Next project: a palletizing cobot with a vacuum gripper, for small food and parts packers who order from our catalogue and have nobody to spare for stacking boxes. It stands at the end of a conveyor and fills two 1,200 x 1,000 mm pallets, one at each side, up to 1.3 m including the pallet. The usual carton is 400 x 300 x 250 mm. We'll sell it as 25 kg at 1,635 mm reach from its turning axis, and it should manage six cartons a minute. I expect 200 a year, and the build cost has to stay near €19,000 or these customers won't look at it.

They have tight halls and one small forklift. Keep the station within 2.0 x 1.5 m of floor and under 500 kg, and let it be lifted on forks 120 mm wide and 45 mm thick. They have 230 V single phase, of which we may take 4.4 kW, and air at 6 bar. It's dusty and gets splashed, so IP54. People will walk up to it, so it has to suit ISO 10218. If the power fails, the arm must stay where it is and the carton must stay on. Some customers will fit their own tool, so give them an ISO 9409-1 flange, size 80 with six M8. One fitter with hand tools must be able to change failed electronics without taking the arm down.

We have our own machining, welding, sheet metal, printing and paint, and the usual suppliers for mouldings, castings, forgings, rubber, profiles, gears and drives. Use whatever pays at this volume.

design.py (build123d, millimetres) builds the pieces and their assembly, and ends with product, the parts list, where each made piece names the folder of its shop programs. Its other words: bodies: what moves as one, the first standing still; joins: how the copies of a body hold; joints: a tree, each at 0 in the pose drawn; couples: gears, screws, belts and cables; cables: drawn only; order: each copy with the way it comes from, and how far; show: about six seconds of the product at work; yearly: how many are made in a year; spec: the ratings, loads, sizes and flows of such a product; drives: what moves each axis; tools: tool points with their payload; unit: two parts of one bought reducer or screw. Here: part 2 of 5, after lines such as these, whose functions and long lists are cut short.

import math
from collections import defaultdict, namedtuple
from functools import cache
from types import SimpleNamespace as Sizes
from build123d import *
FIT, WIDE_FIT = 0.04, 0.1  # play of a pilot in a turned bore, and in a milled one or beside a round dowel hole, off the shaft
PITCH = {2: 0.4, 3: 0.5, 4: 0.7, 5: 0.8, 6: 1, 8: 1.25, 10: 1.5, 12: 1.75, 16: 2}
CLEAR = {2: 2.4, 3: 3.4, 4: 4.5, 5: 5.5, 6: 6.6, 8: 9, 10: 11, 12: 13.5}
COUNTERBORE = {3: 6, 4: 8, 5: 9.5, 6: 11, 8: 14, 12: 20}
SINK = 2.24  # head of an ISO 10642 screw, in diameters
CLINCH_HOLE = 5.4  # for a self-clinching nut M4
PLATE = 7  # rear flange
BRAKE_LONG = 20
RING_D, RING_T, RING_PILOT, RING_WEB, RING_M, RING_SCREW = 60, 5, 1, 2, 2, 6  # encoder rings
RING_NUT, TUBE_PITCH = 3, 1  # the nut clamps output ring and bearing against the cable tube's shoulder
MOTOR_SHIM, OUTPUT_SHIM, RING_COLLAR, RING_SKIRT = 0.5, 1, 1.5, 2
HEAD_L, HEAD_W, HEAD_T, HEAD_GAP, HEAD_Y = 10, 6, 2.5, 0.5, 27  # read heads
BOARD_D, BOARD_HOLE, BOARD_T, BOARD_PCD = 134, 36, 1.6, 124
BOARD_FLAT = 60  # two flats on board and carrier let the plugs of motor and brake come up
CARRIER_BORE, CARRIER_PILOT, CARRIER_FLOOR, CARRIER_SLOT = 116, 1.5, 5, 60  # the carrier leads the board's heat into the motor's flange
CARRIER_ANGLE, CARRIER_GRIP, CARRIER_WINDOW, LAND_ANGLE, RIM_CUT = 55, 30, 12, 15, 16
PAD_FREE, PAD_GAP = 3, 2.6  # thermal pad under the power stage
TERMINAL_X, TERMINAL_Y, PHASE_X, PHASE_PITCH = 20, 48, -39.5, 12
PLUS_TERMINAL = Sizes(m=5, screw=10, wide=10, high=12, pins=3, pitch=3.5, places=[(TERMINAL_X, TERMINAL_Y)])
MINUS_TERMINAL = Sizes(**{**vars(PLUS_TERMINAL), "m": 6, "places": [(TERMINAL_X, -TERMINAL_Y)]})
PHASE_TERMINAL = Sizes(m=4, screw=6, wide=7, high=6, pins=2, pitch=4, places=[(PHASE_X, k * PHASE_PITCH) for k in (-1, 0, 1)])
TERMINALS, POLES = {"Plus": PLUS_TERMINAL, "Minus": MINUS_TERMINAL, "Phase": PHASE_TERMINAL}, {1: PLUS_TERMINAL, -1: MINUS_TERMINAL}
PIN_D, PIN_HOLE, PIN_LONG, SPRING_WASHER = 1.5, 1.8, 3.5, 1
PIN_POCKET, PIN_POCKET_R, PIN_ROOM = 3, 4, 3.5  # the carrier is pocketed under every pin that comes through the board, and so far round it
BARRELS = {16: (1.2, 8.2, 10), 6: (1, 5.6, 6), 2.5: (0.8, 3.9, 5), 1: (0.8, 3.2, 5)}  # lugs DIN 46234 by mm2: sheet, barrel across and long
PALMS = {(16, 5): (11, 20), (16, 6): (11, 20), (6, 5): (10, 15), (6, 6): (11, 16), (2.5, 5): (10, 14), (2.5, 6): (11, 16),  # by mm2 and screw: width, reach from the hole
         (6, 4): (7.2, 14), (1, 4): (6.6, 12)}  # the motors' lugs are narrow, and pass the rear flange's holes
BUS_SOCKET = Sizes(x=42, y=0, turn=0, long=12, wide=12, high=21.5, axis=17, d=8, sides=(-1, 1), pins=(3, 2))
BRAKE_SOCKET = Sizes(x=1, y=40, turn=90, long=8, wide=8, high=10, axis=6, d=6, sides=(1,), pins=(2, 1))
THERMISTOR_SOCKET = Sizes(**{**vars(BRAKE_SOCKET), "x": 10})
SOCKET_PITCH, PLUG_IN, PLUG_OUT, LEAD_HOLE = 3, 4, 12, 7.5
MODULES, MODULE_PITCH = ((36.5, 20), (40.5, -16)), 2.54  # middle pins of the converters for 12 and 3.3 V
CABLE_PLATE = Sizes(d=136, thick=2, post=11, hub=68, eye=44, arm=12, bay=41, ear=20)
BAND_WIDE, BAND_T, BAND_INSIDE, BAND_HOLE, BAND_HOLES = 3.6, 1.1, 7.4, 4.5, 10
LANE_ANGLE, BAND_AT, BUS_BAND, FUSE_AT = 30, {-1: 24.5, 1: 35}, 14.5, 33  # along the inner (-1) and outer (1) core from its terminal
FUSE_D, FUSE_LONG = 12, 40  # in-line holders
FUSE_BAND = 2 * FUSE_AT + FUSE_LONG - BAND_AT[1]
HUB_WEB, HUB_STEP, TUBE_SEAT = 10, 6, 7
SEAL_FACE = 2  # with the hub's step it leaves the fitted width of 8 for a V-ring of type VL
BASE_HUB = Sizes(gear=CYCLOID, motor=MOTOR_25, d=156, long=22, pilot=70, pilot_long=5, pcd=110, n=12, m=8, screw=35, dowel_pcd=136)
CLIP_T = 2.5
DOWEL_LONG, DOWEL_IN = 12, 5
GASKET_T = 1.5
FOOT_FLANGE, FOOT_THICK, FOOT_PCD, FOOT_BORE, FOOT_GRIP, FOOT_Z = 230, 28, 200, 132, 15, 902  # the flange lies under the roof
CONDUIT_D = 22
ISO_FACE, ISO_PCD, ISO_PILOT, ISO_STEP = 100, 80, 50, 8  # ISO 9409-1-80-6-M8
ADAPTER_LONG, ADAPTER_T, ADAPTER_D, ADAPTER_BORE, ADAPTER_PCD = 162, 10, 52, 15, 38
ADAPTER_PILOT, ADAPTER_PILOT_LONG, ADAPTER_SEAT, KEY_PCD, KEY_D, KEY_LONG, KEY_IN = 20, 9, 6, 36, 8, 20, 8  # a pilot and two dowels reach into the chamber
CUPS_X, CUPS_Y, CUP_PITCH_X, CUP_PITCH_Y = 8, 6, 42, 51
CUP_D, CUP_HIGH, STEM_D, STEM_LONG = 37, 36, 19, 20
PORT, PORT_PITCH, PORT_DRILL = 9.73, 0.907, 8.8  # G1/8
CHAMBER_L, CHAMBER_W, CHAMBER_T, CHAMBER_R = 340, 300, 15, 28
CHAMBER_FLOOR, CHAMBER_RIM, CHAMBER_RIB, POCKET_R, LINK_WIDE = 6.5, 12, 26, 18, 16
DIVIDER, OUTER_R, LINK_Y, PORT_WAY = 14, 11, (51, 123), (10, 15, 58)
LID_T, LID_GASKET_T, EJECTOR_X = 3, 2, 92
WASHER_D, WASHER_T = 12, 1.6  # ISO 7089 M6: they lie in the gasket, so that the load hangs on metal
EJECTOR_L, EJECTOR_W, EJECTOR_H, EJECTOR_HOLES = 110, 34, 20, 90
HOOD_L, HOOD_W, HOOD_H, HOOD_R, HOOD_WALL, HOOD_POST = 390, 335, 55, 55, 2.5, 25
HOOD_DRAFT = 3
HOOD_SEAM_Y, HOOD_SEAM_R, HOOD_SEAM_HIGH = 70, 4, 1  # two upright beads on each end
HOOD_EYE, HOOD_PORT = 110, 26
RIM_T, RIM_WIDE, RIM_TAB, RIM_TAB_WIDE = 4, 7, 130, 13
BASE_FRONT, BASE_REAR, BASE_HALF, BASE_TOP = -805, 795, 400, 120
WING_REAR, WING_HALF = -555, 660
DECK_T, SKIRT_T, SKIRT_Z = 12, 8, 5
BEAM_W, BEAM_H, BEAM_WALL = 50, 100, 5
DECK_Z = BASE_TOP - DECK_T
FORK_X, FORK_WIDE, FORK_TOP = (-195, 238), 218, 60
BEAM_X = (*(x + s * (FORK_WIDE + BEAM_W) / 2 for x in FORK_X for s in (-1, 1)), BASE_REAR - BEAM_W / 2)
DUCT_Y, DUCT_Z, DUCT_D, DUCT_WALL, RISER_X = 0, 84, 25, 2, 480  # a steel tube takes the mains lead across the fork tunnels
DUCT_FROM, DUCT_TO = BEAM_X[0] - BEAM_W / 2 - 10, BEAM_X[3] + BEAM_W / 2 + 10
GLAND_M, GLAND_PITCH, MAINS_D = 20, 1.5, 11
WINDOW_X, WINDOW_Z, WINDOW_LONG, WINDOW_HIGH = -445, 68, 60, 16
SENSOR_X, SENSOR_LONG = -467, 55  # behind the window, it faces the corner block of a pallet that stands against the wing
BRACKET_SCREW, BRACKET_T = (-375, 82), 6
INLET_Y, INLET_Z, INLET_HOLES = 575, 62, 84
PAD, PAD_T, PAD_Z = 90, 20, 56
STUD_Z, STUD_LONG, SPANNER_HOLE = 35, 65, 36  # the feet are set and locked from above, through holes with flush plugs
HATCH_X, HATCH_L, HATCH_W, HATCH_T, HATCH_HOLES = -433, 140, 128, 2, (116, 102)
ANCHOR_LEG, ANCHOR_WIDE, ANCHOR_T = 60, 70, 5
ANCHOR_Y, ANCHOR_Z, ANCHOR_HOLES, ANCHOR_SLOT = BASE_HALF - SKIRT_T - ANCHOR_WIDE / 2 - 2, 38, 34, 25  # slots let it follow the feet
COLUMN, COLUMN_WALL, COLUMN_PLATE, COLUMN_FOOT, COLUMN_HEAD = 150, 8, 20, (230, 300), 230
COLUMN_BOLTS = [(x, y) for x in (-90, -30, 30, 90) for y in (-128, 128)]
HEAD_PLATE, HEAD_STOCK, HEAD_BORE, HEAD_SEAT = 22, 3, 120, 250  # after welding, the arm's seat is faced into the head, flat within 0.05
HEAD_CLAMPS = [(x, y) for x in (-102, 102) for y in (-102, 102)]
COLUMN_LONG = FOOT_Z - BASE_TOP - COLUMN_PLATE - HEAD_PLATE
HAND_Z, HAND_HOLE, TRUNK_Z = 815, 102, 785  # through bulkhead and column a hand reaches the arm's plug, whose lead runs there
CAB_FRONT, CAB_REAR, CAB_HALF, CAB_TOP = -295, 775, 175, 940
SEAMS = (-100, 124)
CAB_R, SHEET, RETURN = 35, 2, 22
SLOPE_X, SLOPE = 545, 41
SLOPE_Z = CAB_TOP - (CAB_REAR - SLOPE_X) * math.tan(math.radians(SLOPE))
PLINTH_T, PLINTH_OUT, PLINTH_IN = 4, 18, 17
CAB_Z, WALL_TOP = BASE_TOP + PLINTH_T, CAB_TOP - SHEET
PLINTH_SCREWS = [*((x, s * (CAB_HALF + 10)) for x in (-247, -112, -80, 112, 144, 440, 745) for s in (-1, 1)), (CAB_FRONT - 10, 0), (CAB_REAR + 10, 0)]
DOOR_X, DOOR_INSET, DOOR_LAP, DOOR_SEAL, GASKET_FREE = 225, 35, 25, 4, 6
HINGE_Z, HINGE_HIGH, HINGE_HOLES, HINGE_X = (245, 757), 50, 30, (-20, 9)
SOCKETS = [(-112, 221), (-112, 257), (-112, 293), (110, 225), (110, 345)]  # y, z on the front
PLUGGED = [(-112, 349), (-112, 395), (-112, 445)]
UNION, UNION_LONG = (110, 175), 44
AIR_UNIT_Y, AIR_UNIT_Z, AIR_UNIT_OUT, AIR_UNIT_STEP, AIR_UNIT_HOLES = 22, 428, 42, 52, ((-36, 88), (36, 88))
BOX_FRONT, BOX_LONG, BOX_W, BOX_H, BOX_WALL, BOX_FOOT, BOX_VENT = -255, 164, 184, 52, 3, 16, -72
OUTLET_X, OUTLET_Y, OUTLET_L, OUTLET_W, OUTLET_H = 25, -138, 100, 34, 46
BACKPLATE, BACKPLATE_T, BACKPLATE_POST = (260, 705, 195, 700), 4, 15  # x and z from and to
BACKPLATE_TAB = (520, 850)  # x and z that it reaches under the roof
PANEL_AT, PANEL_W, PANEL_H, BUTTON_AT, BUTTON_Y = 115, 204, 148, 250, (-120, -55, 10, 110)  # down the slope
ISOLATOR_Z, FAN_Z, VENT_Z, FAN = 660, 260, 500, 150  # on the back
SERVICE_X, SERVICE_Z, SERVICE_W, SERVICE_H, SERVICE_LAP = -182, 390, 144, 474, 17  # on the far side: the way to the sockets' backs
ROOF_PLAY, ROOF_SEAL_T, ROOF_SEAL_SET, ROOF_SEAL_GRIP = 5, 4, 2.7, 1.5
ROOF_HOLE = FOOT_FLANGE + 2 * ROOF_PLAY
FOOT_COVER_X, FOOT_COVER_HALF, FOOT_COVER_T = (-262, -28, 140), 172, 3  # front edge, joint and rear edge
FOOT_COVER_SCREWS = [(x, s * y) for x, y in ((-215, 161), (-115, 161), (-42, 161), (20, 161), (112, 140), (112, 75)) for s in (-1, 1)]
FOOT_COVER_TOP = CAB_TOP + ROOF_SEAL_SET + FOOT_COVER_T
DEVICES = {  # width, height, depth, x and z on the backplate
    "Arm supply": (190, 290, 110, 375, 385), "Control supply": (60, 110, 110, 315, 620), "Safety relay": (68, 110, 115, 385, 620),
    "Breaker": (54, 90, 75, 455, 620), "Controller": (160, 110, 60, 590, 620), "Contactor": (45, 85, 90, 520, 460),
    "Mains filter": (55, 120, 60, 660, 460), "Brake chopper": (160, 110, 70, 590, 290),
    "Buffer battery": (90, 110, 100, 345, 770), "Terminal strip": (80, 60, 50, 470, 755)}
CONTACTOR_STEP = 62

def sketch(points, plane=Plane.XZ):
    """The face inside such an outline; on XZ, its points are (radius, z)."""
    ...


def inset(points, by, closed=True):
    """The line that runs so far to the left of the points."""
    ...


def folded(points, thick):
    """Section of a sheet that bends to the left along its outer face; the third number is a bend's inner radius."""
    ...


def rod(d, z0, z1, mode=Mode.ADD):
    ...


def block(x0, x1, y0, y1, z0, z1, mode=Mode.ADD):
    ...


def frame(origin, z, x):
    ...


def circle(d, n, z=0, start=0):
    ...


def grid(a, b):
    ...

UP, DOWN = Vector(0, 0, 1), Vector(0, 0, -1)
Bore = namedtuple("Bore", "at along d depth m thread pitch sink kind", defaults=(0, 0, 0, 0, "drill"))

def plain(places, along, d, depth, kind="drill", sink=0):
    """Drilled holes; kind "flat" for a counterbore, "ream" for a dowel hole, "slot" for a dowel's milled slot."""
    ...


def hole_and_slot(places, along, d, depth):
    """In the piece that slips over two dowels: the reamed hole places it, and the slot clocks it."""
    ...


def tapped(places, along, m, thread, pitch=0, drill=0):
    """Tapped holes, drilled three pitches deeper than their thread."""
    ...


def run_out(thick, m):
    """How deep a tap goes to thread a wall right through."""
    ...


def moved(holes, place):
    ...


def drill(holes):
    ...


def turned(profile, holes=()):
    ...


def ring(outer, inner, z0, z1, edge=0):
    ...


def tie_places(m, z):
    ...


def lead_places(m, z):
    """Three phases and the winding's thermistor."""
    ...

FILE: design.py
def rear_flange_profile(m):
    """From the face that lies on the motor can."""
    boss_z, seat = m.bearing_z - m.can_z, m.bearing[1] / 2 + 0.01
    lip_z, pilot = boss_z + m.bearing[2] + 0.2, (CARRIER_BORE - FIT) / 2
    return [(seat, boss_z, 0.5), (m.boss / 2, boss_z, 0.5), (m.boss / 2, -2), (m.stator / 2, -2, 0.5), (m.stator / 2, 0), (m.plate / 2, 0, 0.5), (m.plate / 2, PLATE - CARRIER_PILOT, 0.5),
            (pilot, PLATE - CARRIER_PILOT), (pilot, PLATE, 0.4), (seat - 2, PLATE, 0.5), (seat - 2, lip_z), (seat, lip_z)]


def rear_flange_holes(m):
    rim = PLATE - CARRIER_PILOT
    return (plain(tie_places(m, m.tie_z - m.can_z), DOWN, CLEAR[m.tie_m], PLATE + 1) + plain(lead_places(m, PLATE), DOWN, LEAD_HOLE, PLATE + 3)
            + tapped(circle(m.brake_pcd, 3, PLATE), DOWN, m.brake_m, run_out(PLATE + 2, m.brake_m)) + tapped(circle(BOARD_PCD, 4, rim, CARRIER_ANGLE), DOWN, 3, run_out(rim, 3)))


def make_rear_flange(m):
    return turned(rear_flange_profile(m), rear_flange_holes(m))


def carrier_profile(m):
    """From the rear flange's face."""
    floor, top, r, seat = m.floor_z - m.brake_z, m.board_z - m.brake_z, CARRIER_BORE / 2, m.tube_bearing[1] / 2 + 0.01
    return [(r, -CARRIER_PILOT, 0.4), (BOARD_D / 2, -CARRIER_PILOT, 0.5), (BOARD_D / 2, top, 0.5), (r, top), (r, top - PAD_GAP), (seat, top - PAD_GAP, 0.4), (seat, floor, 0.4), (r, floor)]


def carrier_holes(m):
    top = m.board_z - m.brake_z
    own = circle(BOARD_PCD, 4, top, CARRIER_ANGLE)
    return (plain(own, DOWN, CLEAR[3], top + CARRIER_PILOT + 0.5) + plain(own, DOWN, COUNTERBORE[3], top + CARRIER_PILOT - CARRIER_GRIP, "flat")
            + tapped(circle(BOARD_PCD, 4, top, 45), DOWN, 3, 8) + plain([(0, HEAD_Y, top - PAD_GAP)], DOWN, CARRIER_WINDOW, CARRIER_FLOOR + 1))


def pin_grid(nx, ny, pitch):
    return [((i - (nx - 1) / 2) * pitch, (k - (ny - 1) / 2) * pitch) for k in range(ny) for i in range(nx)]


def terminal_pins(t):
    return [(x + dx, y + dy) for x, y in t.places for dx, dy in pin_grid(t.pins, t.pins, t.pitch)]


def socket_pins(*sockets):
    return [(s.x + dx, s.y + dy) for s in sockets for dx, dy in pin_grid(*s.pins, SOCKET_PITCH)]


def pin_pocket(pins):
    """Round a group of pins: x, y, length, width, corner radius."""
    spans = [(min(v), max(v)) for v in zip(*pins)]
    return (*((a + b) / 2 for a, b in spans), *(max(b - a, SOCKET_PITCH) + 2 * PIN_ROOM for a, b in spans), PIN_POCKET_R)


def pin_pockets():
    return [pin_pocket(pins) for pins in (*map(terminal_pins, TERMINALS.values()), socket_pins(BUS_SOCKET), socket_pins(BRAKE_SOCKET, THERMISTOR_SOCKET),
                                          *([(x - MODULE_PITCH, y), (x + MODULE_PITCH, y)] for x, y in MODULES))]


def make_board_carrier(m):
    """A table on four legs: the cable tube's bearing floats in its floor, and the board lies on four lands."""
    floor, top = m.floor_z - m.brake_z, m.board_z - m.brake_z
    with BuildPart() as carrier:
        revolve(sketch(carrier_profile(m)))
        with BuildSketch(Plane.XY.offset(floor)):  # ways for the leads and the tie screws' heads
            Rectangle(BOARD_D + 2, CARRIER_SLOT)
            Rectangle(CARRIER_SLOT, BOARD_D + 2)
        extrude(amount=-floor - CARRIER_PILOT, mode=Mode.SUBTRACT)
        with BuildSketch(Plane.XY.offset(top)):
            for k in range(4):
                SlotArc(Edge.make_circle((BOARD_D + CARRIER_BORE) / 4, start_angle=90 * k + 45 + LAND_ANGLE, end_angle=90 * k + 135 - LAND_ANGLE), RIM_CUT)
        extrude(amount=-PAD_GAP, mode=Mode.SUBTRACT)
        block(-BOARD_D, -BOARD_FLAT, -BOARD_D, BOARD_D, floor, top, Mode.SUBTRACT)
        block(-BOARD_D, BOARD_D, BOARD_FLAT, BOARD_D, floor, top, Mode.SUBTRACT)
        cut_out(pin_pockets(), Plane.XY.offset(top), -PAD_GAP - PIN_POCKET)
        drill(carrier_holes(m))
    return carrier.part


def make_driver_board():
    with BuildPart() as board:
        with BuildSketch():
            Circle(BOARD_D / 2)
            with Locations((-BOARD_FLAT, BOARD_FLAT)):
                Rectangle(BOARD_D, BOARD_D, align=(Align.MIN, Align.MAX), mode=Mode.INTERSECT)
            Circle(BOARD_HOLE / 2, mode=Mode.SUBTRACT)
            with PolarLocations(BOARD_PCD / 2, 4, 45):
                Circle(1.6, mode=Mode.SUBTRACT)
            with Locations(*(pin for t in TERMINALS.values() for pin in terminal_pins(t))):
                Circle(PIN_HOLE / 2, mode=Mode.SUBTRACT)
        extrude(amount=BOARD_T)
    return board.part


def make_motor_shim(m):
    with BuildPart() as shim:
        with BuildSketch():
            Circle(m.brake_seat / 2 - 0.1)
            Circle(m.bore / 2, mode=Mode.SUBTRACT)
            with PolarLocations(m.ring_pcd / 2, 4, 45):
                Circle(RING_M / 2 + 0.1, mode=Mode.SUBTRACT)
        extrude(amount=MOTOR_SHIM)
    return shim.part


def make_output_shim(m):
    with BuildPart() as shim:
        with BuildSketch():
            Circle(m.journal / 2 + RING_COLLAR + 0.1)
            Circle(m.journal / 2 + 0.1, mode=Mode.SUBTRACT)
        extrude(amount=OUTPUT_SHIM)
    return shim.part


def lane(core, side):
    """On the board's face, with x along the inner (-1) or outer (1) end of the plus (1), the minus (-1) or the bus (0)."""
    if not core:
        return Pos(BUS_SOCKET.x, BUS_SOCKET.y) * Rot(0, 0, 90 - 90 * side)
    return Pos(TERMINAL_X, core * TERMINAL_Y) * Rot(0, 0, -core * LANE_ANGLE if side > 0 else math.degrees(math.atan2(-core * TERMINAL_Y, -TERMINAL_X)))


def band_place(core, side):
    return lane(core, side) * Pos(BAND_AT[side] if core else BUS_BAND, 0)


def make_cable_plate(fused=False):
    """A hub with two arms, and a wing toward the branch; at the shoulder an ear carries the fuse."""
    p, ear = CABLE_PLATE, [lane(1, 1) * Pos(FUSE_BAND, 0)] * fused
    with BuildPart() as piece:
        with BuildSketch():
            Circle(p.d / 2)
            with Locations((TERMINAL_X - PLUS_TERMINAL.wide / 2, 0)):
                Rectangle(p.d, p.d, align=(Align.MIN, Align.CENTER), mode=Mode.INTERSECT)
            Circle(p.hub / 2)
            with PolarLocations(BOARD_PCD / 4, 2, 135, 180):
                SlotCenterToCenter(BOARD_PCD / 2, p.arm)
            if fused:
                with Locations(lane(1, 1) * Pos(FUSE_AT + FUSE_LONG / 2, 0)):
                    RectangleRounded(FUSE_LONG + 4, p.ear, 4)
            Circle(p.eye / 2, mode=Mode.SUBTRACT)
            with Locations(*PLUS_TERMINAL.places, *MINUS_TERMINAL.places):
                Circle(p.bay / 2, mode=Mode.SUBTRACT)
            with Locations((BUS_SOCKET.x, BUS_SOCKET.y)):
                Rectangle(BUS_SOCKET.long + 1, BUS_SOCKET.wide + 1, mode=Mode.SUBTRACT)
            with PolarLocations(BOARD_PCD / 2, 4, 45):
                Circle(CLEAR[3] / 2, mode=Mode.SUBTRACT)
            with Locations(*ear, *(band_place(core, side) for core in (1, 0, -1) for side in (-1, 1))), GridLocations(0, BAND_HOLES, 1, 2):
                Circle(BAND_HOLE / 2, mode=Mode.SUBTRACT)
        extrude(amount=p.thick)
    return piece.part


# ================================================================ Bought parts of a joint
def cast_in(places, along, m, thread):
    """Tapped holes of a bought unit."""
    return [Bore(Vector(p), Vector(along), m - 1, thread + 0.1, m, thread, PITCH[m], kind="flat") for p in places]


def reducer_threads(g, m):
    """In its housing, its output and its input shaft."""
    return (cast_in(tie_places(m, g.back), DOWN, m.tie_m, 18), cast_in(circle(g.out_pcd, g.out_n), UP, g.out_m, 12),
            cast_in(circle(m.hub_pcd, 6, g.back + m.hub_long), DOWN, m.hub_m, m.hub_bite + 0.8))


def make_reducer_housing(g, m):
    body, boss, bore = (g.body - FIT) / 2, (m.can_bore - FIT) / 2, g.shaft / 2 + 0.4
    return turned([(g.out / 2 + 0.4, 1), (body, 1, 0.8), (body, g.seat - g.thick), (g.flange / 2, g.seat - g.thick, 0.5), (g.flange / 2, g.seat, 0.5), (body, g.seat), (body, g.back, 0.8),
                   (boss, g.back), (boss, g.back + 1.5, 0.4), (boss - 6, g.back + 1.5), (boss - 6, g.back), (bore, g.back), (bore, g.seat - 2), (g.out / 2 + 0.4, g.seat - 2)],
                  plain(circle(g.pcd, g.n, g.seat - g.thick, 180 / g.n), UP, CLEAR[g.m], g.thick + 1, "flat") + reducer_threads(g, m)[0])


def make_reducer_output(g, m):
    return turned([(g.pilot / 2, 0, 0.3), (g.out / 2, 0, 0.5), (g.out / 2, g.seat - 2.3), (g.shaft / 2 + 0.4, g.seat - 2.3), (g.shaft / 2 + 0.4, 3), (g.pilot / 2, 3)], reducer_threads(g, m)[1])


def make_reducer_input(g, m):
    end = g.back + m.hub_long
    return turned([(g.bore / 2, 4), (g.shaft / 2, 4), (g.shaft / 2, g.back + 0.4), ((m.hub - FIT) / 2, g.back + 0.4), ((m.hub - FIT) / 2, end, 0.4), (g.bore / 2, end)], reducer_threads(g, m)[2])


def make_stator(m):
    with BuildPart() as stack:
        revolve(sketch(ring(m.stator, m.gap, 0, m.stack, 0.4)))
        with Locations((0, 0, m.stack / 2)), PolarLocations(m.gap / 2, m.slots):
            Box(2.4, 1.2, m.stack, mode=Mode.SUBTRACT)  # slot mouths
    return stack.part


def make_winding(m):
    """The coils' ends on one face of the stack."""
    outer, inner = m.stator / 2 - m.rim, m.gap / 2 + 1.3
    with BuildPart() as winding:
        revolve(sketch([(inner, 0), (outer, 0), (outer, m.ends, 1.5), (inner, m.ends, 1.5)]))
        with Locations((0, 0, m.ends)), PolarLocations(m.lead_r, m.slots, 180 / m.slots):
            Box(outer - inner + 2, 1.2, m.ends, mode=Mode.SUBTRACT)  # between the coils
    return winding.part


def make_rotor(m):
    return turned(ring(m.gap - 1.2, m.rotor, -2, m.stack + 2, 0.4))


def make_bearing_inner(bore, outer, wide):
    return turned(ring(bore + 3.8, bore, 0, wide, 0.3))


def make_bearing_outer(bore, outer, wide):
    return turned(ring(outer, bore + 4.2, 0, wide, 0.3))


def make_brake_body(m):
    bore, room = m.brake_seat / 2 + 3, m.brake_pcd / 2 - 4
    places = circle(m.brake_pcd, 3, BRAKE_LONG)
    with BuildPart() as body:
        revolve(sketch([(bore, 0), (m.brake / 2, 0, 0.5), (m.brake / 2, BRAKE_LONG, 1), (bore, BRAKE_LONG), (bore, 7.5), (room, 7.5), (room, 2.5), (bore, 2.5)]))
        drill(plain(places, DOWN, CLEAR[m.brake_m], BRAKE_LONG + 1))
        drill(plain(places, DOWN, COUNTERBORE[m.brake_m], BRAKE_LONG - m.brake_grip, "flat"))
    return body.part


def make_brake_disc(m):
    with BuildPart() as disc:
        rod(m.brake_pcd - 9, 2.6, 7.4)
        rod(m.brake_seat + 5, 2.6, 15)
        with BuildSketch():
            Circle(m.brake_seat / 2 + 0.04)
            Rectangle(m.brake_seat + 1, m.flats + 0.08, mode=Mode.INTERSECT)
        extrude(amount=BRAKE_LONG, mode=Mode.SUBTRACT)
    return disc.part


def make_motor_ring(m):
    """Piloted on the rotor shaft's end by a skirt, and screwed to it from the rear through the shim."""
    pilot, recess, seat = (m.brake_seat + FIT) / 2, m.ring_pcd / 2 + 3, RING_PILOT + RING_WEB
    return turned([(m.bore / 2, RING_PILOT), (pilot, RING_PILOT), (pilot, -RING_SKIRT, 0.3), (pilot + RING_COLLAR, -RING_SKIRT), (pilot + RING_COLLAR, 0), (RING_D / 2, 0), (RING_D / 2, RING_T),
                   (recess, RING_T), (recess, seat), (m.bore / 2, seat)], plain(circle(m.ring_pcd, 4, seat, 45), DOWN, CLEAR[RING_M], RING_WEB + 0.1, "flat"))


def make_output_ring(m):
    """Its collar reaches through the board to the shim on the tube's bearing."""
    bore, foot, recess = (m.journal + FIT) / 2, m.journal_z + m.tube_bearing[2] + OUTPUT_SHIM - m.top_ring_z, m.journal / 2 + 4.5
    return turned([(bore, foot, 0.3), (bore + RING_COLLAR, foot), (bore + RING_COLLAR, 0), (RING_D / 2, 0), (RING_D / 2, RING_T), (recess, RING_T), (recess, RING_T - RING_NUT), (bore, RING_T - RING_NUT)])


def make_ring_nut(m):
    return turned(ring(m.journal + 8, m.journal, 0, RING_NUT), plain(circle(m.journal + 4.5, 2, RING_NUT), DOWN, 2, 2, "flat"))


def make_read_head(high):
    with BuildPart() as head:
        block(-HEAD_L / 2, HEAD_L / 2, -HEAD_W / 2, HEAD_W / 2, 0, high)
    return head.part


def make_gap_pad():
    half = [(-20, 36), (-44, 36), (-56, 10)]
    return plate(half + [(x, -y) for x, y in half[::-1]], PAD_FREE, [pin_pocket(terminal_pins(PHASE_TERMINAL))])


def socket_place(s):
    return Pos(s.x, s.y) * Rot(0, 0, s.turn)


def port(s, side):
    """On one face of a socket, with z pointing out."""
    return frame((side * s.long / 2, 0, s.axis), (side, 0, 0), UP)


def plug_nose(d, play=0, mode=Mode.ADD):
    rod(d - 2 + play, -PLUG_IN, 0, mode)
    block(0, d / 2 - 0.3 + play, -0.5 - play, 0.5 + play, -PLUG_IN, 0, mode)  # key


def make_plug(d):
    with BuildPart() as plug:
        revolve(sketch([(0, 0), (d / 2, 0), (d / 2, PLUG_OUT, 0.5), (0, PLUG_OUT)]))
        plug_nose(d)
    return plug.part


def make_socket(s):
    with BuildPart() as body:
        block(-s.long / 2, s.long / 2, -s.wide / 2, s.wide / 2, 0, s.high)
        with Locations(*(port(s, side) for side in s.sides)):
            plug_nose(s.d, 0.04, Mode.SUBTRACT)
    return body.part


def terminal_thread(t):
    return cast_in([(0, 0, t.high)], DOWN, t.m, t.screw - 0.5)


def make_terminal(t):
    with BuildPart() as body:
        block(-t.wide / 2, t.wide / 2, -t.wide / 2, t.wide / 2, 0, t.high)
        with GridLocations(t.pitch, t.pitch, t.pins, t.pins):
            rod(PIN_D, -PIN_LONG, 0)
        drill(terminal_thread(t))
    return body.part


def make_terminal_screw(t):
    """From the underside of its captive spring washer."""
    with BuildPart() as screw:
        add(make_button_screw(t.m, t.screw).moved(Pos(0, 0, SPRING_WASHER)))
        rod(2 * t.m, 0, SPRING_WASHER)
    return screw.part


def make_lug(area, m):
    """Its palm lies on z = 0, and its core leaves along x."""
    (sheet, barrel, crimp), (palm, reach) = BARRELS[area], PALMS[area, m]
    with BuildPart() as lug:
        with BuildSketch():
            Circle(palm / 2)
            Rectangle(reach - crimp + 1, barrel, align=(Align.MIN, Align.CENTER))
            Circle(m / 2 + 0.2, mode=Mode.SUBTRACT)
        extrude(amount=sheet)
        with BuildSketch(Plane.YZ.offset(reach)):
            RectangleRounded(barrel, barrel, 0.4 * barrel, align=(Align.CENTER, Align.MIN))
        extrude(amount=-crimp)
    return lug.part


def make_cable_tie(d, thick):
    """Closed round what lies along x on z = 0, and through two holes of the plate under it."""
    r, half = d / 2, BAND_INSIDE / 2
    wrap = 2 * math.atan(half / r)
    y, z = r * math.sin(wrap), r - r * math.cos(wrap)
    with BuildSketch() as loop:
        with BuildLine():
            Polyline((-y, z), (-half, 0), (-half, -thick), (half, -thick), (half, 0), (y, z))
            ThreePointArc((y, z), (0, d), (-y, z))
        make_face()
    with BuildPart() as tie:
        with BuildSketch(Plane.YZ):
            add(loop.sketch)
            offset(amount=BAND_T, kind=Kind.INTERSECTION)
            add(loop.sketch, mode=Mode.SUBTRACT)
        extrude(amount=BAND_WIDE / 2, both=True)
        block(-3, 3, max(r, half) + 0.3, max(r, half) + 5, 0, 5)  # head
    return tie.part


def make_fuse_holder():
    return turned([(0, 0), (FUSE_D / 2, 0, 2), (FUSE_D / 2, FUSE_LONG, 2), (0, FUSE_LONG)])


def make_standoff(m, af, long, stud):
    with BuildPart() as standoff:
        with BuildSketch():
            RegularPolygon(af / 2, 6, major_radius=False)
        extrude(amount=long)
        if stud:
            rod(m, -stud, 0)
        rod(m, long - 9, long, Mode.SUBTRACT)
    return standoff.part


def make_v_ring(hub):
    r = (hub.d - WIDE_FIT) / 2
    free, lip = r - 0.5, SEAL_FACE + 0.3  # it is stretched onto the hub, and its lip presses on the housing
    return turned([(free, -HUB_STEP), (r + 5, -HUB_STEP), (r + 5, -1.8), (r + 2.5, -1.8), (r + 7.2, lip - 0.8), (r + 6.6, lip), (r + 5.6, lip), (r + 1, -0.5), (free, -0.5)])


# ================================================================ Screws and pins
def socket(key, z0, z1):
    with BuildSketch(Plane.XY.offset(z0)) as hexagon:
        RegularPolygon(key / 2, 6, major_radius=False)
    extrude(hexagon.sketch, amount=z1 - z0, mode=Mode.SUBTRACT)


def make_cap_screw(m, long):  # ISO 4762
    head, key = {2: (3.8, 1.5), 3: (5.5, 2.5), 4: (7, 3), 5: (8.5, 4), 6: (10, 5), 8: (13, 6), 10: (16, 8), 12: (18, 10)}[m]
    with BuildPart() as screw:
        revolve(sketch([(0, -long), (m / 2, -long, 0.4), (m / 2, 0), (head / 2, 0), (head / 2, m, m / 10), (0, m)]))
        socket(key, 0.45 * m, m)
    return screw.part


def make_sunk_screw(m, long):  # ISO 10642
    with BuildPart() as screw:
        revolve(sketch([(0, -long), (m / 2, -long, 0.4), (m / 2, (1 - SINK) * m / 2), (SINK * m / 2, 0), (0, 0)]))
        socket({5: 3, 6: 4, 8: 5}[m], -0.44 * m, 0)
    return screw.part


def make_button_screw(m, long):  # ISO 7380
    head, key = {4: (7.6, 2.5), 5: (9.5, 3), 6: (10.5, 4)}[m]
    with BuildPart() as screw:
        revolve(sketch([(0, -long), (m / 2, -long, 0.4), (m / 2, 0), (head / 2, 0), (head / 2, 0.1 * m), (0.38 * head, 0.38 * m), (0.25 * head, 0.55 * m), (0, 0.55 * m)]))
        socket(key, 0.2 * m, m)
    return screw.part


def make_washer(m):  # ISO 7089
    return turned(ring(2 * m, m + 0.4, 0, WASHER_T))


def make_clinch_nut():  # M4
    return turned([(2, -0.9), (CLINCH_HOLE / 2, -0.9), (CLINCH_HOLE / 2, 0), (3.95, 0), (3.95, 2), (2, 2)])


def make_dowel(d, long=DOWEL_LONG):  # ISO 2338
    return turned([(0, 0), (d / 2, 0, d / 10), (d / 2, long, d / 10), (0, long)])


def make_nut(m, af, high):
    with BuildPart() as nut:
        with BuildSketch():
            RegularPolygon(af / 2, 6, major_radius=False)
            Circle(m / 2, mode=Mode.SUBTRACT)
        extrude(amount=high)
    return nut.part


def make_conduit_clip():
    """A P-clip: its tab lies on z = 0, the conduit runs along y."""
    r = CONDUIT_D / 2 + 0.5
    with BuildPart() as clip:
        with BuildSketch(Plane.XZ):
            with Locations((r + 8, r + 2)):
                Circle(r + 2)
            with Locations((-7, 0)):
                Rectangle(r + 14, CLIP_T, align=(Align.MIN, Align.MIN))
            with Locations((r + 8, r + 2)):
                Circle(r, mode=Mode.SUBTRACT)
        extrude(amount=7.5, both=True)
        rod(CLEAR[4], -1, 3, Mode.SUBTRACT)
    return clip.part


# ================================================================ Gripper; z = 0 is the chamber's underside
LID_Z = CHAMBER_T + WASHER_T

LID_TOP = LID_Z + LID_T
CUP_PLACES = [((i - (CUPS_X - 1) / 2) * CUP_PITCH_X, (j - (CUPS_Y - 1) / 2) * CUP_PITCH_Y) for i in range(CUPS_X) for j in range(CUPS_Y)]
POST_PLACES = grid(260, CHAMBER_W - CHAMBER_RIM)
DIVIDER_X, DIVIDER_Y = (CUPS_X / 2 - 1) * CUP_PITCH_X, (CUPS_Y / 2 - 1) * CUP_PITCH_Y  # its middle line, from the chamber's middle
LID_SCREWS = [*((x, s * (CHAMBER_W - CHAMBER_RIM) / 2) for x in (-65, 0, 65) for s in (-1, 1)), *((s * (CHAMBER_L - CHAMBER_RIM) / 2, y) for y in (-90, 0, 90) for s in (-1, 1)),
              *grid(2 * DIVIDER_X, DIVIDER_Y), *grid(DIVIDER_X, 2 * DIVIDER_Y)]
EJECTOR_SCREWS = [(x, 0) for x, _ in grid(2 * EJECTOR_X + EJECTOR_HOLES, 0)[::2] + grid(2 * EJECTOR_X - EJECTOR_HOLES, 0)[::2]]
POCKET_L, POCKET_W = DIVIDER_X - (DIVIDER + CHAMBER_RIB) / 2, DIVIDER_Y - (DIVIDER + CHAMBER_RIB) / 2  # over the inner cups
AIR_INLET_X = 22  # on an ejector


def at_z(places, z):
    return [(x, y, z) for x, y in places]


def adapter_profile():
    pilot, end = (ADAPTER_PILOT - WIDE_FIT) / 2, -ADAPTER_LONG - ADAPTER_PILOT_LONG
    return [(ADAPTER_BORE / 2, end, 0.5), (pilot, end, 0.8), (pilot, -ADAPTER_LONG), (ADAPTER_D / 2, -ADAPTER_LONG, 0.5), (ADAPTER_D / 2, -ADAPTER_T, -5), (ISO_FACE / 2, -ADAPTER_T, 0.5), (ISO_FACE / 2, 0, 0.5),
            ((ISO_PILOT - FIT) / 2, 0), ((ISO_PILOT - FIT) / 2, 5, 0.5), (ADAPTER_BORE / 2, 5, 0.5)]


def adapter_holes():
    return (plain(circle(ISO_PCD, 6, 0, 37.5), DOWN, CLEAR[8], ADAPTER_T + 1) + plain(circle(ISO_PCD, 1, 0, 67.5), DOWN, 8 + FIT, DOWEL_IN + 1, "slot")
            + tapped(circle(ADAPTER_PCD, 4, -ADAPTER_LONG), UP, 6, 14) + plain(circle(KEY_PCD, 2, -ADAPTER_LONG, -45), UP, KEY_D, KEY_IN + 1, "ream"))


def make_tool_adapter():
    return turned(adapter_profile(), adapter_holes())


def chamber_holes():
    return (tapped(at_z(CUP_PLACES, CHAMBER_FLOOR), DOWN, PORT, CHAMBER_FLOOR + 2, PORT_PITCH, PORT_DRILL) + plain(circle(ADAPTER_PCD, 4, CHAMBER_T), DOWN, CLEAR[6], CHAMBER_T + 1)
            + tapped(at_z(LID_SCREWS + POST_PLACES + EJECTOR_SCREWS, CHAMBER_T), DOWN, 4, 9)
            + plain([(0, 0, CHAMBER_T)], DOWN, ADAPTER_PILOT, ADAPTER_SEAT, "flat") + hole_and_slot(circle(KEY_PCD, 2, CHAMBER_T, 45), DOWN, KEY_D, 9))


def chamber_pockets():
    """Four over the outer cups, and four over the inner ones."""
    rib, x0, y0 = CHAMBER_RIB / 2, DIVIDER_X + DIVIDER / 2, DIVIDER_Y + DIVIDER / 2
    x1, y1 = CHAMBER_L / 2 - CHAMBER_RIM, CHAMBER_W / 2 - CHAMBER_RIM
    outer = [(x0, rib, -OUTER_R), (x1, rib, -OUTER_R), (x1, y1, -POCKET_R), (rib, y1, -OUTER_R), (rib, y0, -OUTER_R), (x0, y0)]
    with BuildSketch(Plane.XY) as pockets:
        for s, t in grid(2, 2):
            add(sketch([(s * x, t * y, *r) for x, y, *r in outer], Plane.XY))
        with Locations(*grid(POCKET_L + CHAMBER_RIB, POCKET_W + CHAMBER_RIB)):
            RectangleRounded(POCKET_L, POCKET_W, POCKET_R)
    return pockets.sketch


def make_vacuum_chamber():
    pockets, (wide, slant, long) = chamber_pockets(), PORT_WAY
    with BuildPart() as chamber:
        with BuildSketch():
            RectangleRounded(CHAMBER_L, CHAMBER_W, CHAMBER_R)
        extrude(amount=CHAMBER_T)
        with BuildSketch(Plane.XY.offset(CHAMBER_FLOOR)):  # two zones of four linked pockets, one round the other
            add(pockets)
            with Locations(*((0, s * y) for s in (-1, 1) for y in LINK_Y)):
                Rectangle(CHAMBER_RIB + 6, LINK_WIDE)
            with Locations((EJECTOR_X, 0)):  # port of the inner zone
                Rectangle(LINK_WIDE, CHAMBER_RIB + 6)
            with Locations((-EJECTOR_X, 0)):  # port of the outer zone
                Circle(LINK_WIDE / 2)
            with Locations(*(Pos(-EJECTOR_X, 0) * Rot(0, 0, 180 + s * slant) * Pos(long / 2, 0) for s in (-1, 1))):
                SlotCenterToCenter(long, wide)
        extrude(amount=CHAMBER_T, mode=Mode.SUBTRACT)
        drill(chamber_holes())
    return chamber.part


def lid_face(gasket):
    with BuildSketch() as face:
        RectangleRounded(CHAMBER_L, CHAMBER_W, CHAMBER_R)
        if gasket:
            add(chamber_pockets(), mode=Mode.SUBTRACT)
        with Locations(*LID_SCREWS, *POST_PLACES, *EJECTOR_SCREWS):
            Circle(CLEAR[4] / 2, mode=Mode.SUBTRACT)
        with PolarLocations(ADAPTER_PCD / 2, 4):
            Circle((WASHER_D + 0.5 if gasket else CLEAR[6]) / 2, mode=Mode.SUBTRACT)
        Circle(ADAPTER_PILOT / 2 + 0.25, mode=Mode.SUBTRACT)
        with PolarLocations(KEY_PCD / 2, 2, 45):
            Circle(KEY_D / 2 + 0.25, mode=Mode.SUBTRACT)
        with Locations((-EJECTOR_X, 0), (EJECTOR_X, 0)):  # suction ports
            Circle(6, mode=Mode.SUBTRACT)
    return face.sketch


def make_chamber_lid():
    with BuildPart() as lid:
        extrude(lid_face(False), amount=LID_T)
    return lid.part


def make_chamber_gasket():
    with BuildPart() as gasket:
        extrude(lid_face(True), amount=LID_GASKET_T)
    return gasket.part


def hood_body(wall=0, below=0):
    """From the open edge at z = 0."""
    grow = below * math.tan(math.radians(HOOD_DRAFT)) - wall
    with BuildPart() as body:
        with BuildSketch(Plane.XY.offset(-below)):
            RectangleRounded(HOOD_L + 2 * grow, HOOD_W + 2 * grow, HOOD_R + grow)
        extrude(amount=HOOD_H - wall + below, taper=HOOD_DRAFT)
        fillet(body.edges().group_by(Axis.Z)[-1], 7 - wall)
        r, top = HOOD_SEAM_R - wall, HOOD_H - 5 - wall
        bead = turned([(0, -below - 1), (r, -below - 1), (r, top, -0.9 * r), (0, top)])
        add([bead.moved(Rot(0, 0, turn) * Pos(HOOD_L / 2 + HOOD_SEAM_HIGH - HOOD_SEAM_R, s * HOOD_SEAM_Y) * Rot(0, -HOOD_DRAFT, 180)) for turn in (0, 180) for s in (-1, 1)])
        split(bisect_by=Plane.XY.offset(-below))
    return body.part


HOOD_OPENINGS = [(0, HOOD_EYE), *((s * (EJECTOR_X + AIR_INLET_X - 6), HOOD_PORT + 12) for s in (-1, 1))]  # x, diameter


def hood_holes():
    return plain(at_z(POST_PLACES, HOOD_H), DOWN, CLEAR[4], HOOD_WALL + 1)


def make_gripper_hood():
    with BuildPart() as hood:
        add(hood_body())
        add(hood_body(HOOD_WALL, 1), mode=Mode.SUBTRACT)
        for x, d in HOOD_OPENINGS:
            with Locations((x, 0, HOOD_H)):
                Cylinder(d / 2, 3 * HOOD_WALL, mode=Mode.SUBTRACT)
        drill(hood_holes())
    return hood.part


def make_hood_rim():
    with BuildPart() as rim:
        with BuildSketch():
            RectangleRounded(HOOD_L, HOOD_W, HOOD_R)
            RectangleRounded(HOOD_L - 2 * RIM_WIDE, HOOD_W - 2 * RIM_WIDE, HOOD_R - RIM_WIDE, mode=Mode.SUBTRACT)
            with Locations((0, (HOOD_W - RIM_TAB_WIDE) / 2), (0, (RIM_TAB_WIDE - HOOD_W) / 2)):
                Rectangle(RIM_TAB, RIM_TAB_WIDE)
        extrude(amount=RIM_T)
    return rim.part


def make_cup_stem():  # G1/8
    r = STEM_D / 2
    return turned([(2, 6), (2, -STEM_LONG - 6), (4.5, -STEM_LONG - 6), (4.5, -STEM_LONG), (r, -STEM_LONG), (r, 0), (PORT / 2, 0), (PORT / 2, 6)])


def make_bellows_cup():
    r = CUP_D / 2
    return turned([(4.5, 0), (4.5, -7), (r - 5, -13), (9, -17.5), (r - 4, -23), (5, -31), (r - 1.5, -CUP_HIGH), (r, -CUP_HIGH), (r, 1.5 - CUP_HIGH), (11.5, -28),
                   (r + 1, -23, -1.5), (11.5, -17.5), (r, -13, -1.5), (10.5, -8), (10.5, 0)])


def make_ejector():
    with BuildPart() as ejector:
        block(-EJECTOR_L / 2, EJECTOR_L / 2, -EJECTOR_W / 2, EJECTOR_W / 2, 0, EJECTOR_H)
        chamfer(ejector.edges().filter_by(Axis.Z), 3)
        with Locations((AIR_INLET_X, 0)):
            rod(14, EJECTOR_H, EJECTOR_H + 14)  # push-in air inlet
        with Locations((AIR_INLET_X - 15, 0)):
            rod(9, EJECTOR_H, EJECTOR_H + 12)  # M8 plug
        rod(12, 0, 12, Mode.SUBTRACT)  # suction port
        drill(plain([(s * EJECTOR_HOLES / 2, 0, 0) for s in (-1, 1)], UP, CLEAR[4], EJECTOR_H + 1))
    return ejector.part


# ================================================================ Base
FRONT_BEAM_X = BASE_FRONT + BEAM_W / 2
DECK_SCREWS = [*((FRONT_BEAM_X, y) for y in (-381, -137, 0, 137, 381)), (BEAM_X[0], -346), (BEAM_X[0], 346)]
HATCH_SCREWS = [(HATCH_X + x, y) for x, y in grid(*HATCH_HOLES)]
SKIRT_H = DECK_Z - SKIRT_Z
ANCHOR_SCREWS = [s * ANCHOR_Y + k * ANCHOR_HOLES / 2 for s in (-1, 1) for k in (-1, 1)]
FEET = [(x, s * y) for s in (-1, 1) for x, y in ((WING_REAR - SKIRT_T - PAD / 2, WING_HALF - SKIRT_T - PAD / 2), (BEAM_X[1] + (BEAM_W + PAD) / 2, BASE_HALF - SKIRT_T - PAD / 2),
                                                 (BEAM_X[4] - (BEAM_W + PAD) / 2, BASE_HALF - SKIRT_T - PAD / 2))]


def through(places, z, m, thick):
    """Threads right through a plate whose top is at z."""
    return tapped(at_z(places, z), DOWN, m, run_out(thick, m))


def plate(outline, thick, openings=(), holes=()):
    """Flat, on z = 0; an opening is (x, y, diameter) or (x, y, length, width, corner radius)."""
    with BuildPart() as piece:
        extrude(sketch(outline, Plane.XY), amount=thick)
        cut_out(openings, Plane.XY, thick)
        if holes:
            drill(holes)
    return piece.part


def cut_out(openings, plane, deep):
    if openings:
        with BuildSketch(plane) as cut:
            for x, y, *size in openings:
                with Locations((x, y)):
                    Circle(size[0] / 2) if len(size) == 1 else RectangleRounded(*size)
        extrude(cut.sketch, amount=deep, mode=Mode.SUBTRACT)


def oblong(long, wide, r=0):
    return [(-long / 2, -wide / 2, -r), (long / 2, -wide / 2, -r), (long / 2, wide / 2, -r), (-long / 2, wide / 2, -r)]


def gland_thread(at, along, wall):
    return tapped([at], along, GLAND_M, wall + 3 * GLAND_PITCH, GLAND_PITCH)


def deck_holes():
    return (through(COLUMN_BOLTS, DECK_T, 10, DECK_T) + through(PLINTH_SCREWS, DECK_T, 5, DECK_T) + through(HATCH_SCREWS, DECK_T, 4, DECK_T)
            + plain(at_z(DECK_SCREWS, DECK_T), DOWN, CLEAR[8], DECK_T + 1, sink=SINK * 8) + gland_thread((RISER_X, DUCT_Y, DECK_T), DOWN, DECK_T))


def make_deck():
    half = [(BASE_FRONT, -WING_HALF, -2), (WING_REAR, -WING_HALF, -2), (WING_REAR, -BASE_HALF), (BASE_REAR, -BASE_HALF, -2)]
    return plate(half + [(x, -y, *r) for x, y, *r in half[::-1]], DECK_T, [(HATCH_X, 0, HATCH_L - 50, HATCH_W - 50, 8), *((x, y, SPANNER_HOLE) for x, y in FEET)], deck_holes())


def skirt_holes():
    """Countersunk from both faces, so that one piece serves both sides."""
    return [h for z, along in ((SKIRT_T, DOWN), (0, UP)) for h in plain([(*BRACKET_SCREW, z)], along, CLEAR[6], SKIRT_T / 2 + 1, sink=SINK * 6)]


def make_side_skirt():
    forks = [p for x in FORK_X for p in ((x - FORK_WIDE / 2, SKIRT_Z), (x - FORK_WIDE / 2, FORK_TOP, -4), (x + FORK_WIDE / 2, FORK_TOP, -4), (x + FORK_WIDE / 2, SKIRT_Z))]
    return plate([(WING_REAR, SKIRT_Z), *forks, (BASE_REAR, SKIRT_Z), (BASE_REAR, DECK_Z), (WING_REAR, DECK_Z)], SKIRT_T,
                 [(WINDOW_X, WINDOW_Z, WINDOW_LONG, WINDOW_HIGH, 7)], skirt_holes())


def bracket_holes():
    return tapped([(SENSOR_X, WINDOW_Z, BRACKET_T)], DOWN, 18, run_out(BRACKET_T, 18), 1) + through([BRACKET_SCREW], BRACKET_T, 6, BRACKET_T)


def make_sensor_bracket():  # behind the skirt; its upper edge bears on the deck
    x0, x1, z0 = SENSOR_X - 20, BRACKET_SCREW[0] + 13, WINDOW_Z - 20
    return plate([(x0, z0, -4), (x1, z0, -4), (x1, DECK_Z, -4), (x0, DECK_Z, -4)], BRACKET_T, holes=bracket_holes())


def make_wing_end():
    return plate(oblong(WING_REAR - BASE_FRONT, SKIRT_H), SKIRT_T)


def make_wing_back():
    return plate(oblong(WING_HALF - BASE_HALF, SKIRT_H), SKIRT_T)


def pad_holes():
    return through([(0, 0)], PAD_T, 16, PAD_T)


def make_foot_pad():
    return plate(oblong(PAD, PAD), PAD_T, holes=pad_holes())


def box_tube(wide, high, wall, long, holes):
    """Along y, with its top on z = 0."""
    with BuildPart() as tube:
        with BuildSketch(Plane.XZ):
            with Locations((0, -high / 2)):
                RectangleRounded(wide, high, 2 * wall)
                RectangleRounded(wide - 2 * wall, high - 2 * wall, wall, mode=Mode.SUBTRACT)
        extrude(amount=long / 2, both=True)
        drill(holes)
    return tube.part


def beam_holes(x):
    if x == BEAM_X[4]:
        return tapped([(BEAM_W / 2, y, ANCHOR_Z - DECK_Z) for y in ANCHOR_SCREWS], (-1, 0, 0), 8, run_out(BEAM_WALL, 8) + 3)
    screws = through([(0, y) for sx, y in DECK_SCREWS if sx == (x if x == FRONT_BEAM_X else BEAM_X[0])], 0, 8, BEAM_WALL)
    if x != FRONT_BEAM_X:
        return screws + plain([(-BEAM_W / 2, DUCT_Y, DUCT_Z - DECK_Z)], (1, 0, 0), DUCT_D + 0.2, BEAM_W + 1)
    z = INLET_Z - DECK_Z
    return (screws + tapped([(-BEAM_W / 2, INLET_Y + s * INLET_HOLES / 2, z) for s in (-1, 1)], (1, 0, 0), 5, run_out(BEAM_WALL, 5))
            + plain([(-BEAM_W / 2, INLET_Y, z)], (1, 0, 0), DUCT_D, BEAM_WALL + 1) + gland_thread((BEAM_W / 2, INLET_Y, z), (-1, 0, 0), BEAM_WALL))


def beam_long(x):
    return 2 * ((WING_HALF if x == FRONT_BEAM_X else BASE_HALF) - SKIRT_T)


def make_beam(x):
    return box_tube(BEAM_W, BEAM_H, BEAM_WALL, beam_long(x), beam_holes(x))


def make_mains_duct():
    return turned(ring(DUCT_D, DUCT_D - 2 * DUCT_WALL, 0, DUCT_TO - DUCT_FROM))


ANCHOR_SECTION = [(0, ANCHOR_LEG), (0, 0, ANCHOR_T), (ANCHOR_LEG, 0)]


def make_anchor_angle():
    with BuildPart() as angle:
        extrude(sketch(folded(ANCHOR_SECTION, ANCHOR_T)), amount=ANCHOR_WIDE / 2, both=True)
        cut_out([(ANCHOR_LEG - 20, 0, CLEAR[12])], Plane.XY, ANCHOR_T)
        cut_out([(s * ANCHOR_HOLES / 2, ANCHOR_Z, CLEAR[8], ANCHOR_SLOT, 4) for s in (-1, 1)], Plane.YZ, ANCHOR_T)
    return angle.part


def make_hatch():
    return plate(oblong(HATCH_L, HATCH_W, 4), HATCH_T, [(x, y, CLEAR[4]) for x, y in grid(*HATCH_HOLES)] + [(0, 0, 12)])


def make_levelling_stud():
    with BuildPart() as stud:
        rod(16, 0, STUD_LONG)
        socket(8, STUD_LONG - 10, STUD_LONG)
        with BuildSketch():
            RegularPolygon(12, 6, major_radius=False)
        extrude(amount=-9)
        rod(14, -24, -9)
    return stud.part


def make_levelling_base():
    return turned([(0, -35), (40, -35), (40, -30), (15, -15), (7, -15), (7, -24), (0, -24)])


def make_deck_plug():
    r = SPANNER_HOLE / 2 + 0.5  # squeezed in its hole
    return turned([(2, 0), (r, 0), (r, -10, 0.8), (r - 2, -10), (r - 2, -3), (2, -3)])


def make_pallet_sensor():
    return turned([(0, -SENSOR_LONG), (8, -SENSOR_LONG), (8, -30), (9, -30), (9, 0, 0.5), (0, 0)])


def make_duct_bush():
    r = DUCT_D / 2 - DUCT_WALL
    return turned([(r - 2, -10), (r, -10), (r, 0), (DUCT_D / 2, 0), (DUCT_D / 2, 3, -1), (r - 2, 3, -1.5)])


def make_mains_gland():
    return turned([(MAINS_D / 2, -9), (GLAND_M / 2, -9), (GLAND_M / 2, 0), (13, 0), (13, 5), (12, 5), (12, 18, -4), (MAINS_D / 2, 18)])


def make_mains_inlet():
    with BuildPart() as inlet:
        block(-INLET_HOLES / 2 - 9, INLET_HOLES / 2 + 9, -29, 29, 0, 7)
        block(-32, 32, -27, 27, 7, 34)
        fillet(inlet.edges().filter_by(Axis.Z), 5)
        drill(plain([(s * INLET_HOLES / 2, 0, 0) for s in (-1, 1)], UP, CLEAR[5], 8))
    return inlet.part


def make_inlet_ring():
    return turned(ring(50, 30, 34, 46, 1.5))


def make_mains_plug():
    return turned([(0, 34), (15, 34), (15, 46), (23, 46), (22, 98, -3), (0, 98)])


# ================================================================ Column
def column_holes():
    return plain([(COLUMN / 2, HAND_Z - BASE_TOP - COLUMN_PLATE - COLUMN_LONG / 2, -COLUMN / 2)], (-1, 0, 0), HAND_HOLE, COLUMN_WALL + 1, "flat")


def make_column():
    return box_tube(COLUMN, COLUMN, COLUMN_WALL, COLUMN_LONG, column_holes())


def column_foot_holes():
    return plain(at_z(COLUMN_BOLTS, COLUMN_PLATE), DOWN, CLEAR[10], COLUMN_PLATE + 1)


def make_column_foot():
    return plate(oblong(*COLUMN_FOOT, 10), COLUMN_PLATE, [(0, 0, 100)], column_foot_holes())


def column_head_holes():
    return tapped(circle(FOOT_PCD, 8, HEAD_PLATE, 22.5), DOWN, 12, run_out(HEAD_PLATE, 12)) + plain(circle(FOOT_PCD, 2, HEAD_PLATE), DOWN, 8, DOWEL_LONG - DOWEL_IN + 1, "ream")


def head_clamp_holes():
    return plain([(x, y, HEAD_PLATE + HEAD_STOCK) for x, y in HEAD_CLAMPS], DOWN, CLEAR[6], HEAD_PLATE + HEAD_STOCK + 1)


def make_column_head():
    with BuildPart() as piece:
        add(plate(oblong(COLUMN_HEAD, COLUMN_HEAD, 10), HEAD_PLATE + HEAD_STOCK, [(0, 0, HEAD_BORE)], head_clamp_holes()))
        rod(HEAD_SEAT, HEAD_PLATE, HEAD_PLATE + HEAD_STOCK, Mode.SUBTRACT)
        drill(column_head_holes())
    return piece.part


# ================================================================ Cabinet, in the station's own coordinates
FRONT = frame((CAB_FRONT, 0, 0), (-1, 0, 0), (0, -1, 0))  # on each wall z points out and y up
BACK = frame((CAB_REAR, 0, 0), (1, 0, 0), (0, 1, 0))
DOOR_WALL = frame((0, -CAB_HALF, 0), (0, -1, 0), (1, 0, 0))
FAR_WALL = frame((SERVICE_X, CAB_HALF, SERVICE_Z), (0, 1, 0), (-1, 0, 0))
PARTITION = frame((SEAMS[1] + SHEET, 0, 0), (1, 0, 0), (0, 1, 0))
DESK = Pos(SLOPE_X, 0, CAB_TOP) * Rot(0, SLOPE, 0)
DOOR_FACE = DOOR_WALL * Pos(0, 0, DOOR_SEAL + SHEET)
BACKPLATE_FACE = frame((0, CAB_HALF - SHEET - BACKPLATE_POST - BACKPLATE_T, 0), (0, -1, 0), (1, 0, 0))
BOX_SCREWS = [(BOX_FRONT + BOX_LONG / 2 + x - 12, y) for x, y in grid(BOX_LONG - 64, BOX_W + BOX_FOOT + 2)]
OUTLET_SCREWS = [(OUTLET_X + s * (OUTLET_L / 2 - 12), OUTLET_Y) for s in (-1, 1)]
ROOF_SCREWS = BOX_SCREWS + OUTLET_SCREWS + FOOT_COVER_SCREWS
OUTLET_OPENING, OUTLET_Z = (40, 16, 7), FOOT_COVER_TOP + 0.8 * GASKET_T
BOX_PORTS = [(y, BOX_H / 2 + z) for y, z in grid(BOX_W - 12, BOX_H - 12)]
BOX_LEAD_X, HARNESS_Y, HARNESS_Z, EARTH_Z = -190, 128, 520, 220  # ways of the leads to the front
BULKHEAD_HOLES = [(0, HAND_Z, HAND_HOLE), (HARNESS_Y, HARNESS_Z, 38), (-HARNESS_Y, HARNESS_Z, 38)]
HINGE_SCREWS = [[(DOOR_X + dx, z + s * HINGE_HOLES / 2) for z in HINGE_Z for s in (-1, 1)] for dx in HINGE_X]
PANEL_SCREWS = [(PANEL_AT + x, y) for x, y in grid(PANEL_H - 14, PANEL_W - 14)]
FAN_SCREWS = [(x, z + y) for z in (FAN_Z, VENT_Z) for x, y in grid(FAN - 14, FAN - 14)]
AIR_UNIT_SCREWS = [(x - AIR_UNIT_Y, AIR_UNIT_Z + y) for x, y in AIR_UNIT_HOLES]
POST_SPOTS = [(BACKPLATE[0] + 10, BACKPLATE[2] + 10), (BACKPLATE[0] + 10, BACKPLATE_TAB[1] - 10), *((BACKPLATE[1] - 10, z) for z in (BACKPLATE[2] + 10, BACKPLATE[3] - 10))]
DEVICE_SPOTS = [*((name, *size[3:]) for name, size in DEVICES.items()), ("Contactor", DEVICES["Contactor"][3] + CONTACTOR_STEP, DEVICES["Contactor"][4])]
SERVICE_SCREWS = [(s * (SERVICE_W / 2 - 8), k * (SERVICE_H - 16) / 3) for s in (-1, 1) for k in (-1.5, -0.5, 0.5, 1.5)]
SERVICE_OPENING = (0, 0, SERVICE_W - 2 * SERVICE_LAP, SERVICE_H - 2 * SERVICE_LAP, 10)
DECK_EARTH, DOOR_EARTH = (215, 70), (320, 300)
LEAD_GLAND = (-68, 160)
MIDDLE = (SEAMS[1] - SEAMS[0]) / 2
COWL_SECTION = [(SEAMS[0], CAB_HALF - RETURN), (SEAMS[0], CAB_HALF, SHEET), (CAB_FRONT, CAB_HALF, CAB_R - SHEET),
                (CAB_FRONT, -CAB_HALF, CAB_R - SHEET), (SEAMS[0], -CAB_HALF, SHEET), (SEAMS[0], RETURN - CAB_HALF)]
MIDDLE_SECTION = [(MIDDLE, CAB_HALF - RETURN), (MIDDLE, CAB_HALF, SHEET), (-MIDDLE, CAB_HALF, SHEET), (-MIDDLE, CAB_HALF - RETURN)]
SIDE_SECTION = [(CAB_REAR, CAB_HALF), (SEAMS[1], CAB_HALF, SHEET), (SEAMS[1], CAB_HALF - RETURN)]
ROOF_SECTION = [(CAB_REAR, CAB_Z), (CAB_REAR, SLOPE_Z, SHEET), (SLOPE_X, CAB_TOP, SHEET), (SEAMS[1], CAB_TOP)]


def side_outline(front, by, r=0):
    """The rear section seen from the door, drawn in all round."""
    return [(*p, -r) for p in inset([(front, BASE_TOP), (CAB_REAR, BASE_TOP), (CAB_REAR, SLOPE_Z), (SLOPE_X, CAB_TOP), (front, CAB_TOP)], by)]


def door_outline(by, r):
    return side_outline(DOOR_X - DOOR_INSET, DOOR_INSET + by, r)


def nut_holes(wall, places):
    """For clinch nuts, from a sheet's outer face."""
    return moved(plain(at_z(places, 0), DOWN, CLINCH_HOLE, SHEET + 1), wall)


def make_plinth():
    x0, x1, half = CAB_FRONT - PLINTH_OUT, CAB_REAR + PLINTH_OUT, CAB_HALF + PLINTH_OUT
    bays = [(CAB_FRONT + PLINTH_IN, SEAMS[1] - 2), (SEAMS[1] + 28, CAB_REAR - PLINTH_IN)]
    return plate([(x0, -half, -CAB_R - PLINTH_OUT), (x1, -half, -4), (x1, half, -4), (x0, half, -CAB_R - PLINTH_OUT)], PLINTH_T,
                 [((a + b) / 2, 0, b - a, 2 * (CAB_HALF - PLINTH_IN), 14) for a, b in bays] + [(x, y, CLEAR[5]) for x, y in PLINTH_SCREWS])


def upright(points):
    return extrude(sketch(folded(points, SHEET), Plane.XY.offset(CAB_Z)), amount=WALL_TOP - CAB_Z)


def cowl_holes():
    return nut_holes(FRONT, AIR_UNIT_SCREWS) + nut_holes(FAR_WALL, SERVICE_SCREWS)


def make_cowl():
    with BuildPart() as cowl:
        upright(COWL_SECTION)
        cut_out([(-y, z, 16.5) for y, z in (*SOCKETS, *PLUGGED, UNION)] + [(*LEAD_GLAND, 16.5)], Plane(FRONT), -SHEET)
        cut_out([SERVICE_OPENING], Plane(FAR_WALL), -SHEET)
        drill(cowl_holes())
    return cowl.part


def make_service_cover():
    return plate(oblong(SERVICE_W, SERVICE_H, 6), SHEET, [(x, y, CLEAR[4]) for x, y in SERVICE_SCREWS])


def make_service_gasket():
    return plate(oblong(SERVICE_W, SERVICE_H, 6), GASKET_T, [SERVICE_OPENING, *((x, y, CLEAR[4]) for x, y in SERVICE_SCREWS)])


def make_middle_panel():
    with BuildPart() as panel:
        upright(MIDDLE_SECTION)
    return panel.part


def make_far_side():
    with BuildPart() as side:
        upright(SIDE_SECTION)
        extrude(sketch(side_outline(0, SHEET, SHEET)), amount=CAB_HALF + 1, both=True, mode=Mode.INTERSECT)
    return side.part


def door_side_holes():
    return nut_holes(DOOR_WALL, HINGE_SCREWS[0])


def make_door_side():
    with BuildPart() as side:
        add(make_far_side().mirror(Plane.XZ))
        extrude(sketch(door_outline(DOOR_LAP, 10), Plane(DOOR_WALL)), amount=-SHEET, mode=Mode.SUBTRACT)
        drill(door_side_holes())
    return side.part


def make_bulkhead():
    high = WALL_TOP - CAB_Z
    return plate([(x, y + CAB_Z + high / 2, r) for x, y, r in oblong(2 * (CAB_HALF - 2 * SHEET), high)], SHEET, BULKHEAD_HOLES)


def front_roof_holes():
    return nut_holes(Pos(0, 0, SHEET), ROOF_SCREWS)


def make_front_roof():
    return plate([(CAB_FRONT, -CAB_HALF, -CAB_R), (SEAMS[1], -CAB_HALF), (SEAMS[1], CAB_HALF), (CAB_FRONT, CAB_HALF, -CAB_R)], SHEET,
                 [(0, 0, ROOF_HOLE), (BOX_LEAD_X, 0, 16.5), (OUTLET_X, OUTLET_Y, *OUTLET_OPENING)], front_roof_holes())


def make_outlet_gasket():
    return plate(oblong(OUTLET_L, OUTLET_W, 4), GASKET_T, [(0, 0, *OUTLET_OPENING), *((x - OUTLET_X, 0, CLEAR[4]) for x, _ in OUTLET_SCREWS)])


def roof_seal_outline():  # one of two halves, which are spliced round the neck
    front, _, rear = FOOT_COVER_X
    neck = BASE_HUB.d / 2 - ROOF_SEAL_GRIP
    notches = [corner for x, half, deep, r in ((0, neck, neck, neck), (BOX_LEAD_X, 50, 85, 10)) for corner in ((x + half, 0), (x + half, -deep, -r), (x - half, -deep, -r), (x - half, 0))]
    return [(front, 0), (front, -FOOT_COVER_HALF, -10), (rear, -FOOT_COVER_HALF, -10), (rear, 0), *notches]


def roof_seal_holes():
    return [(x, y, 4 + 2 * ROOF_PLAY) for x, y in ROOF_SCREWS if y < 0]
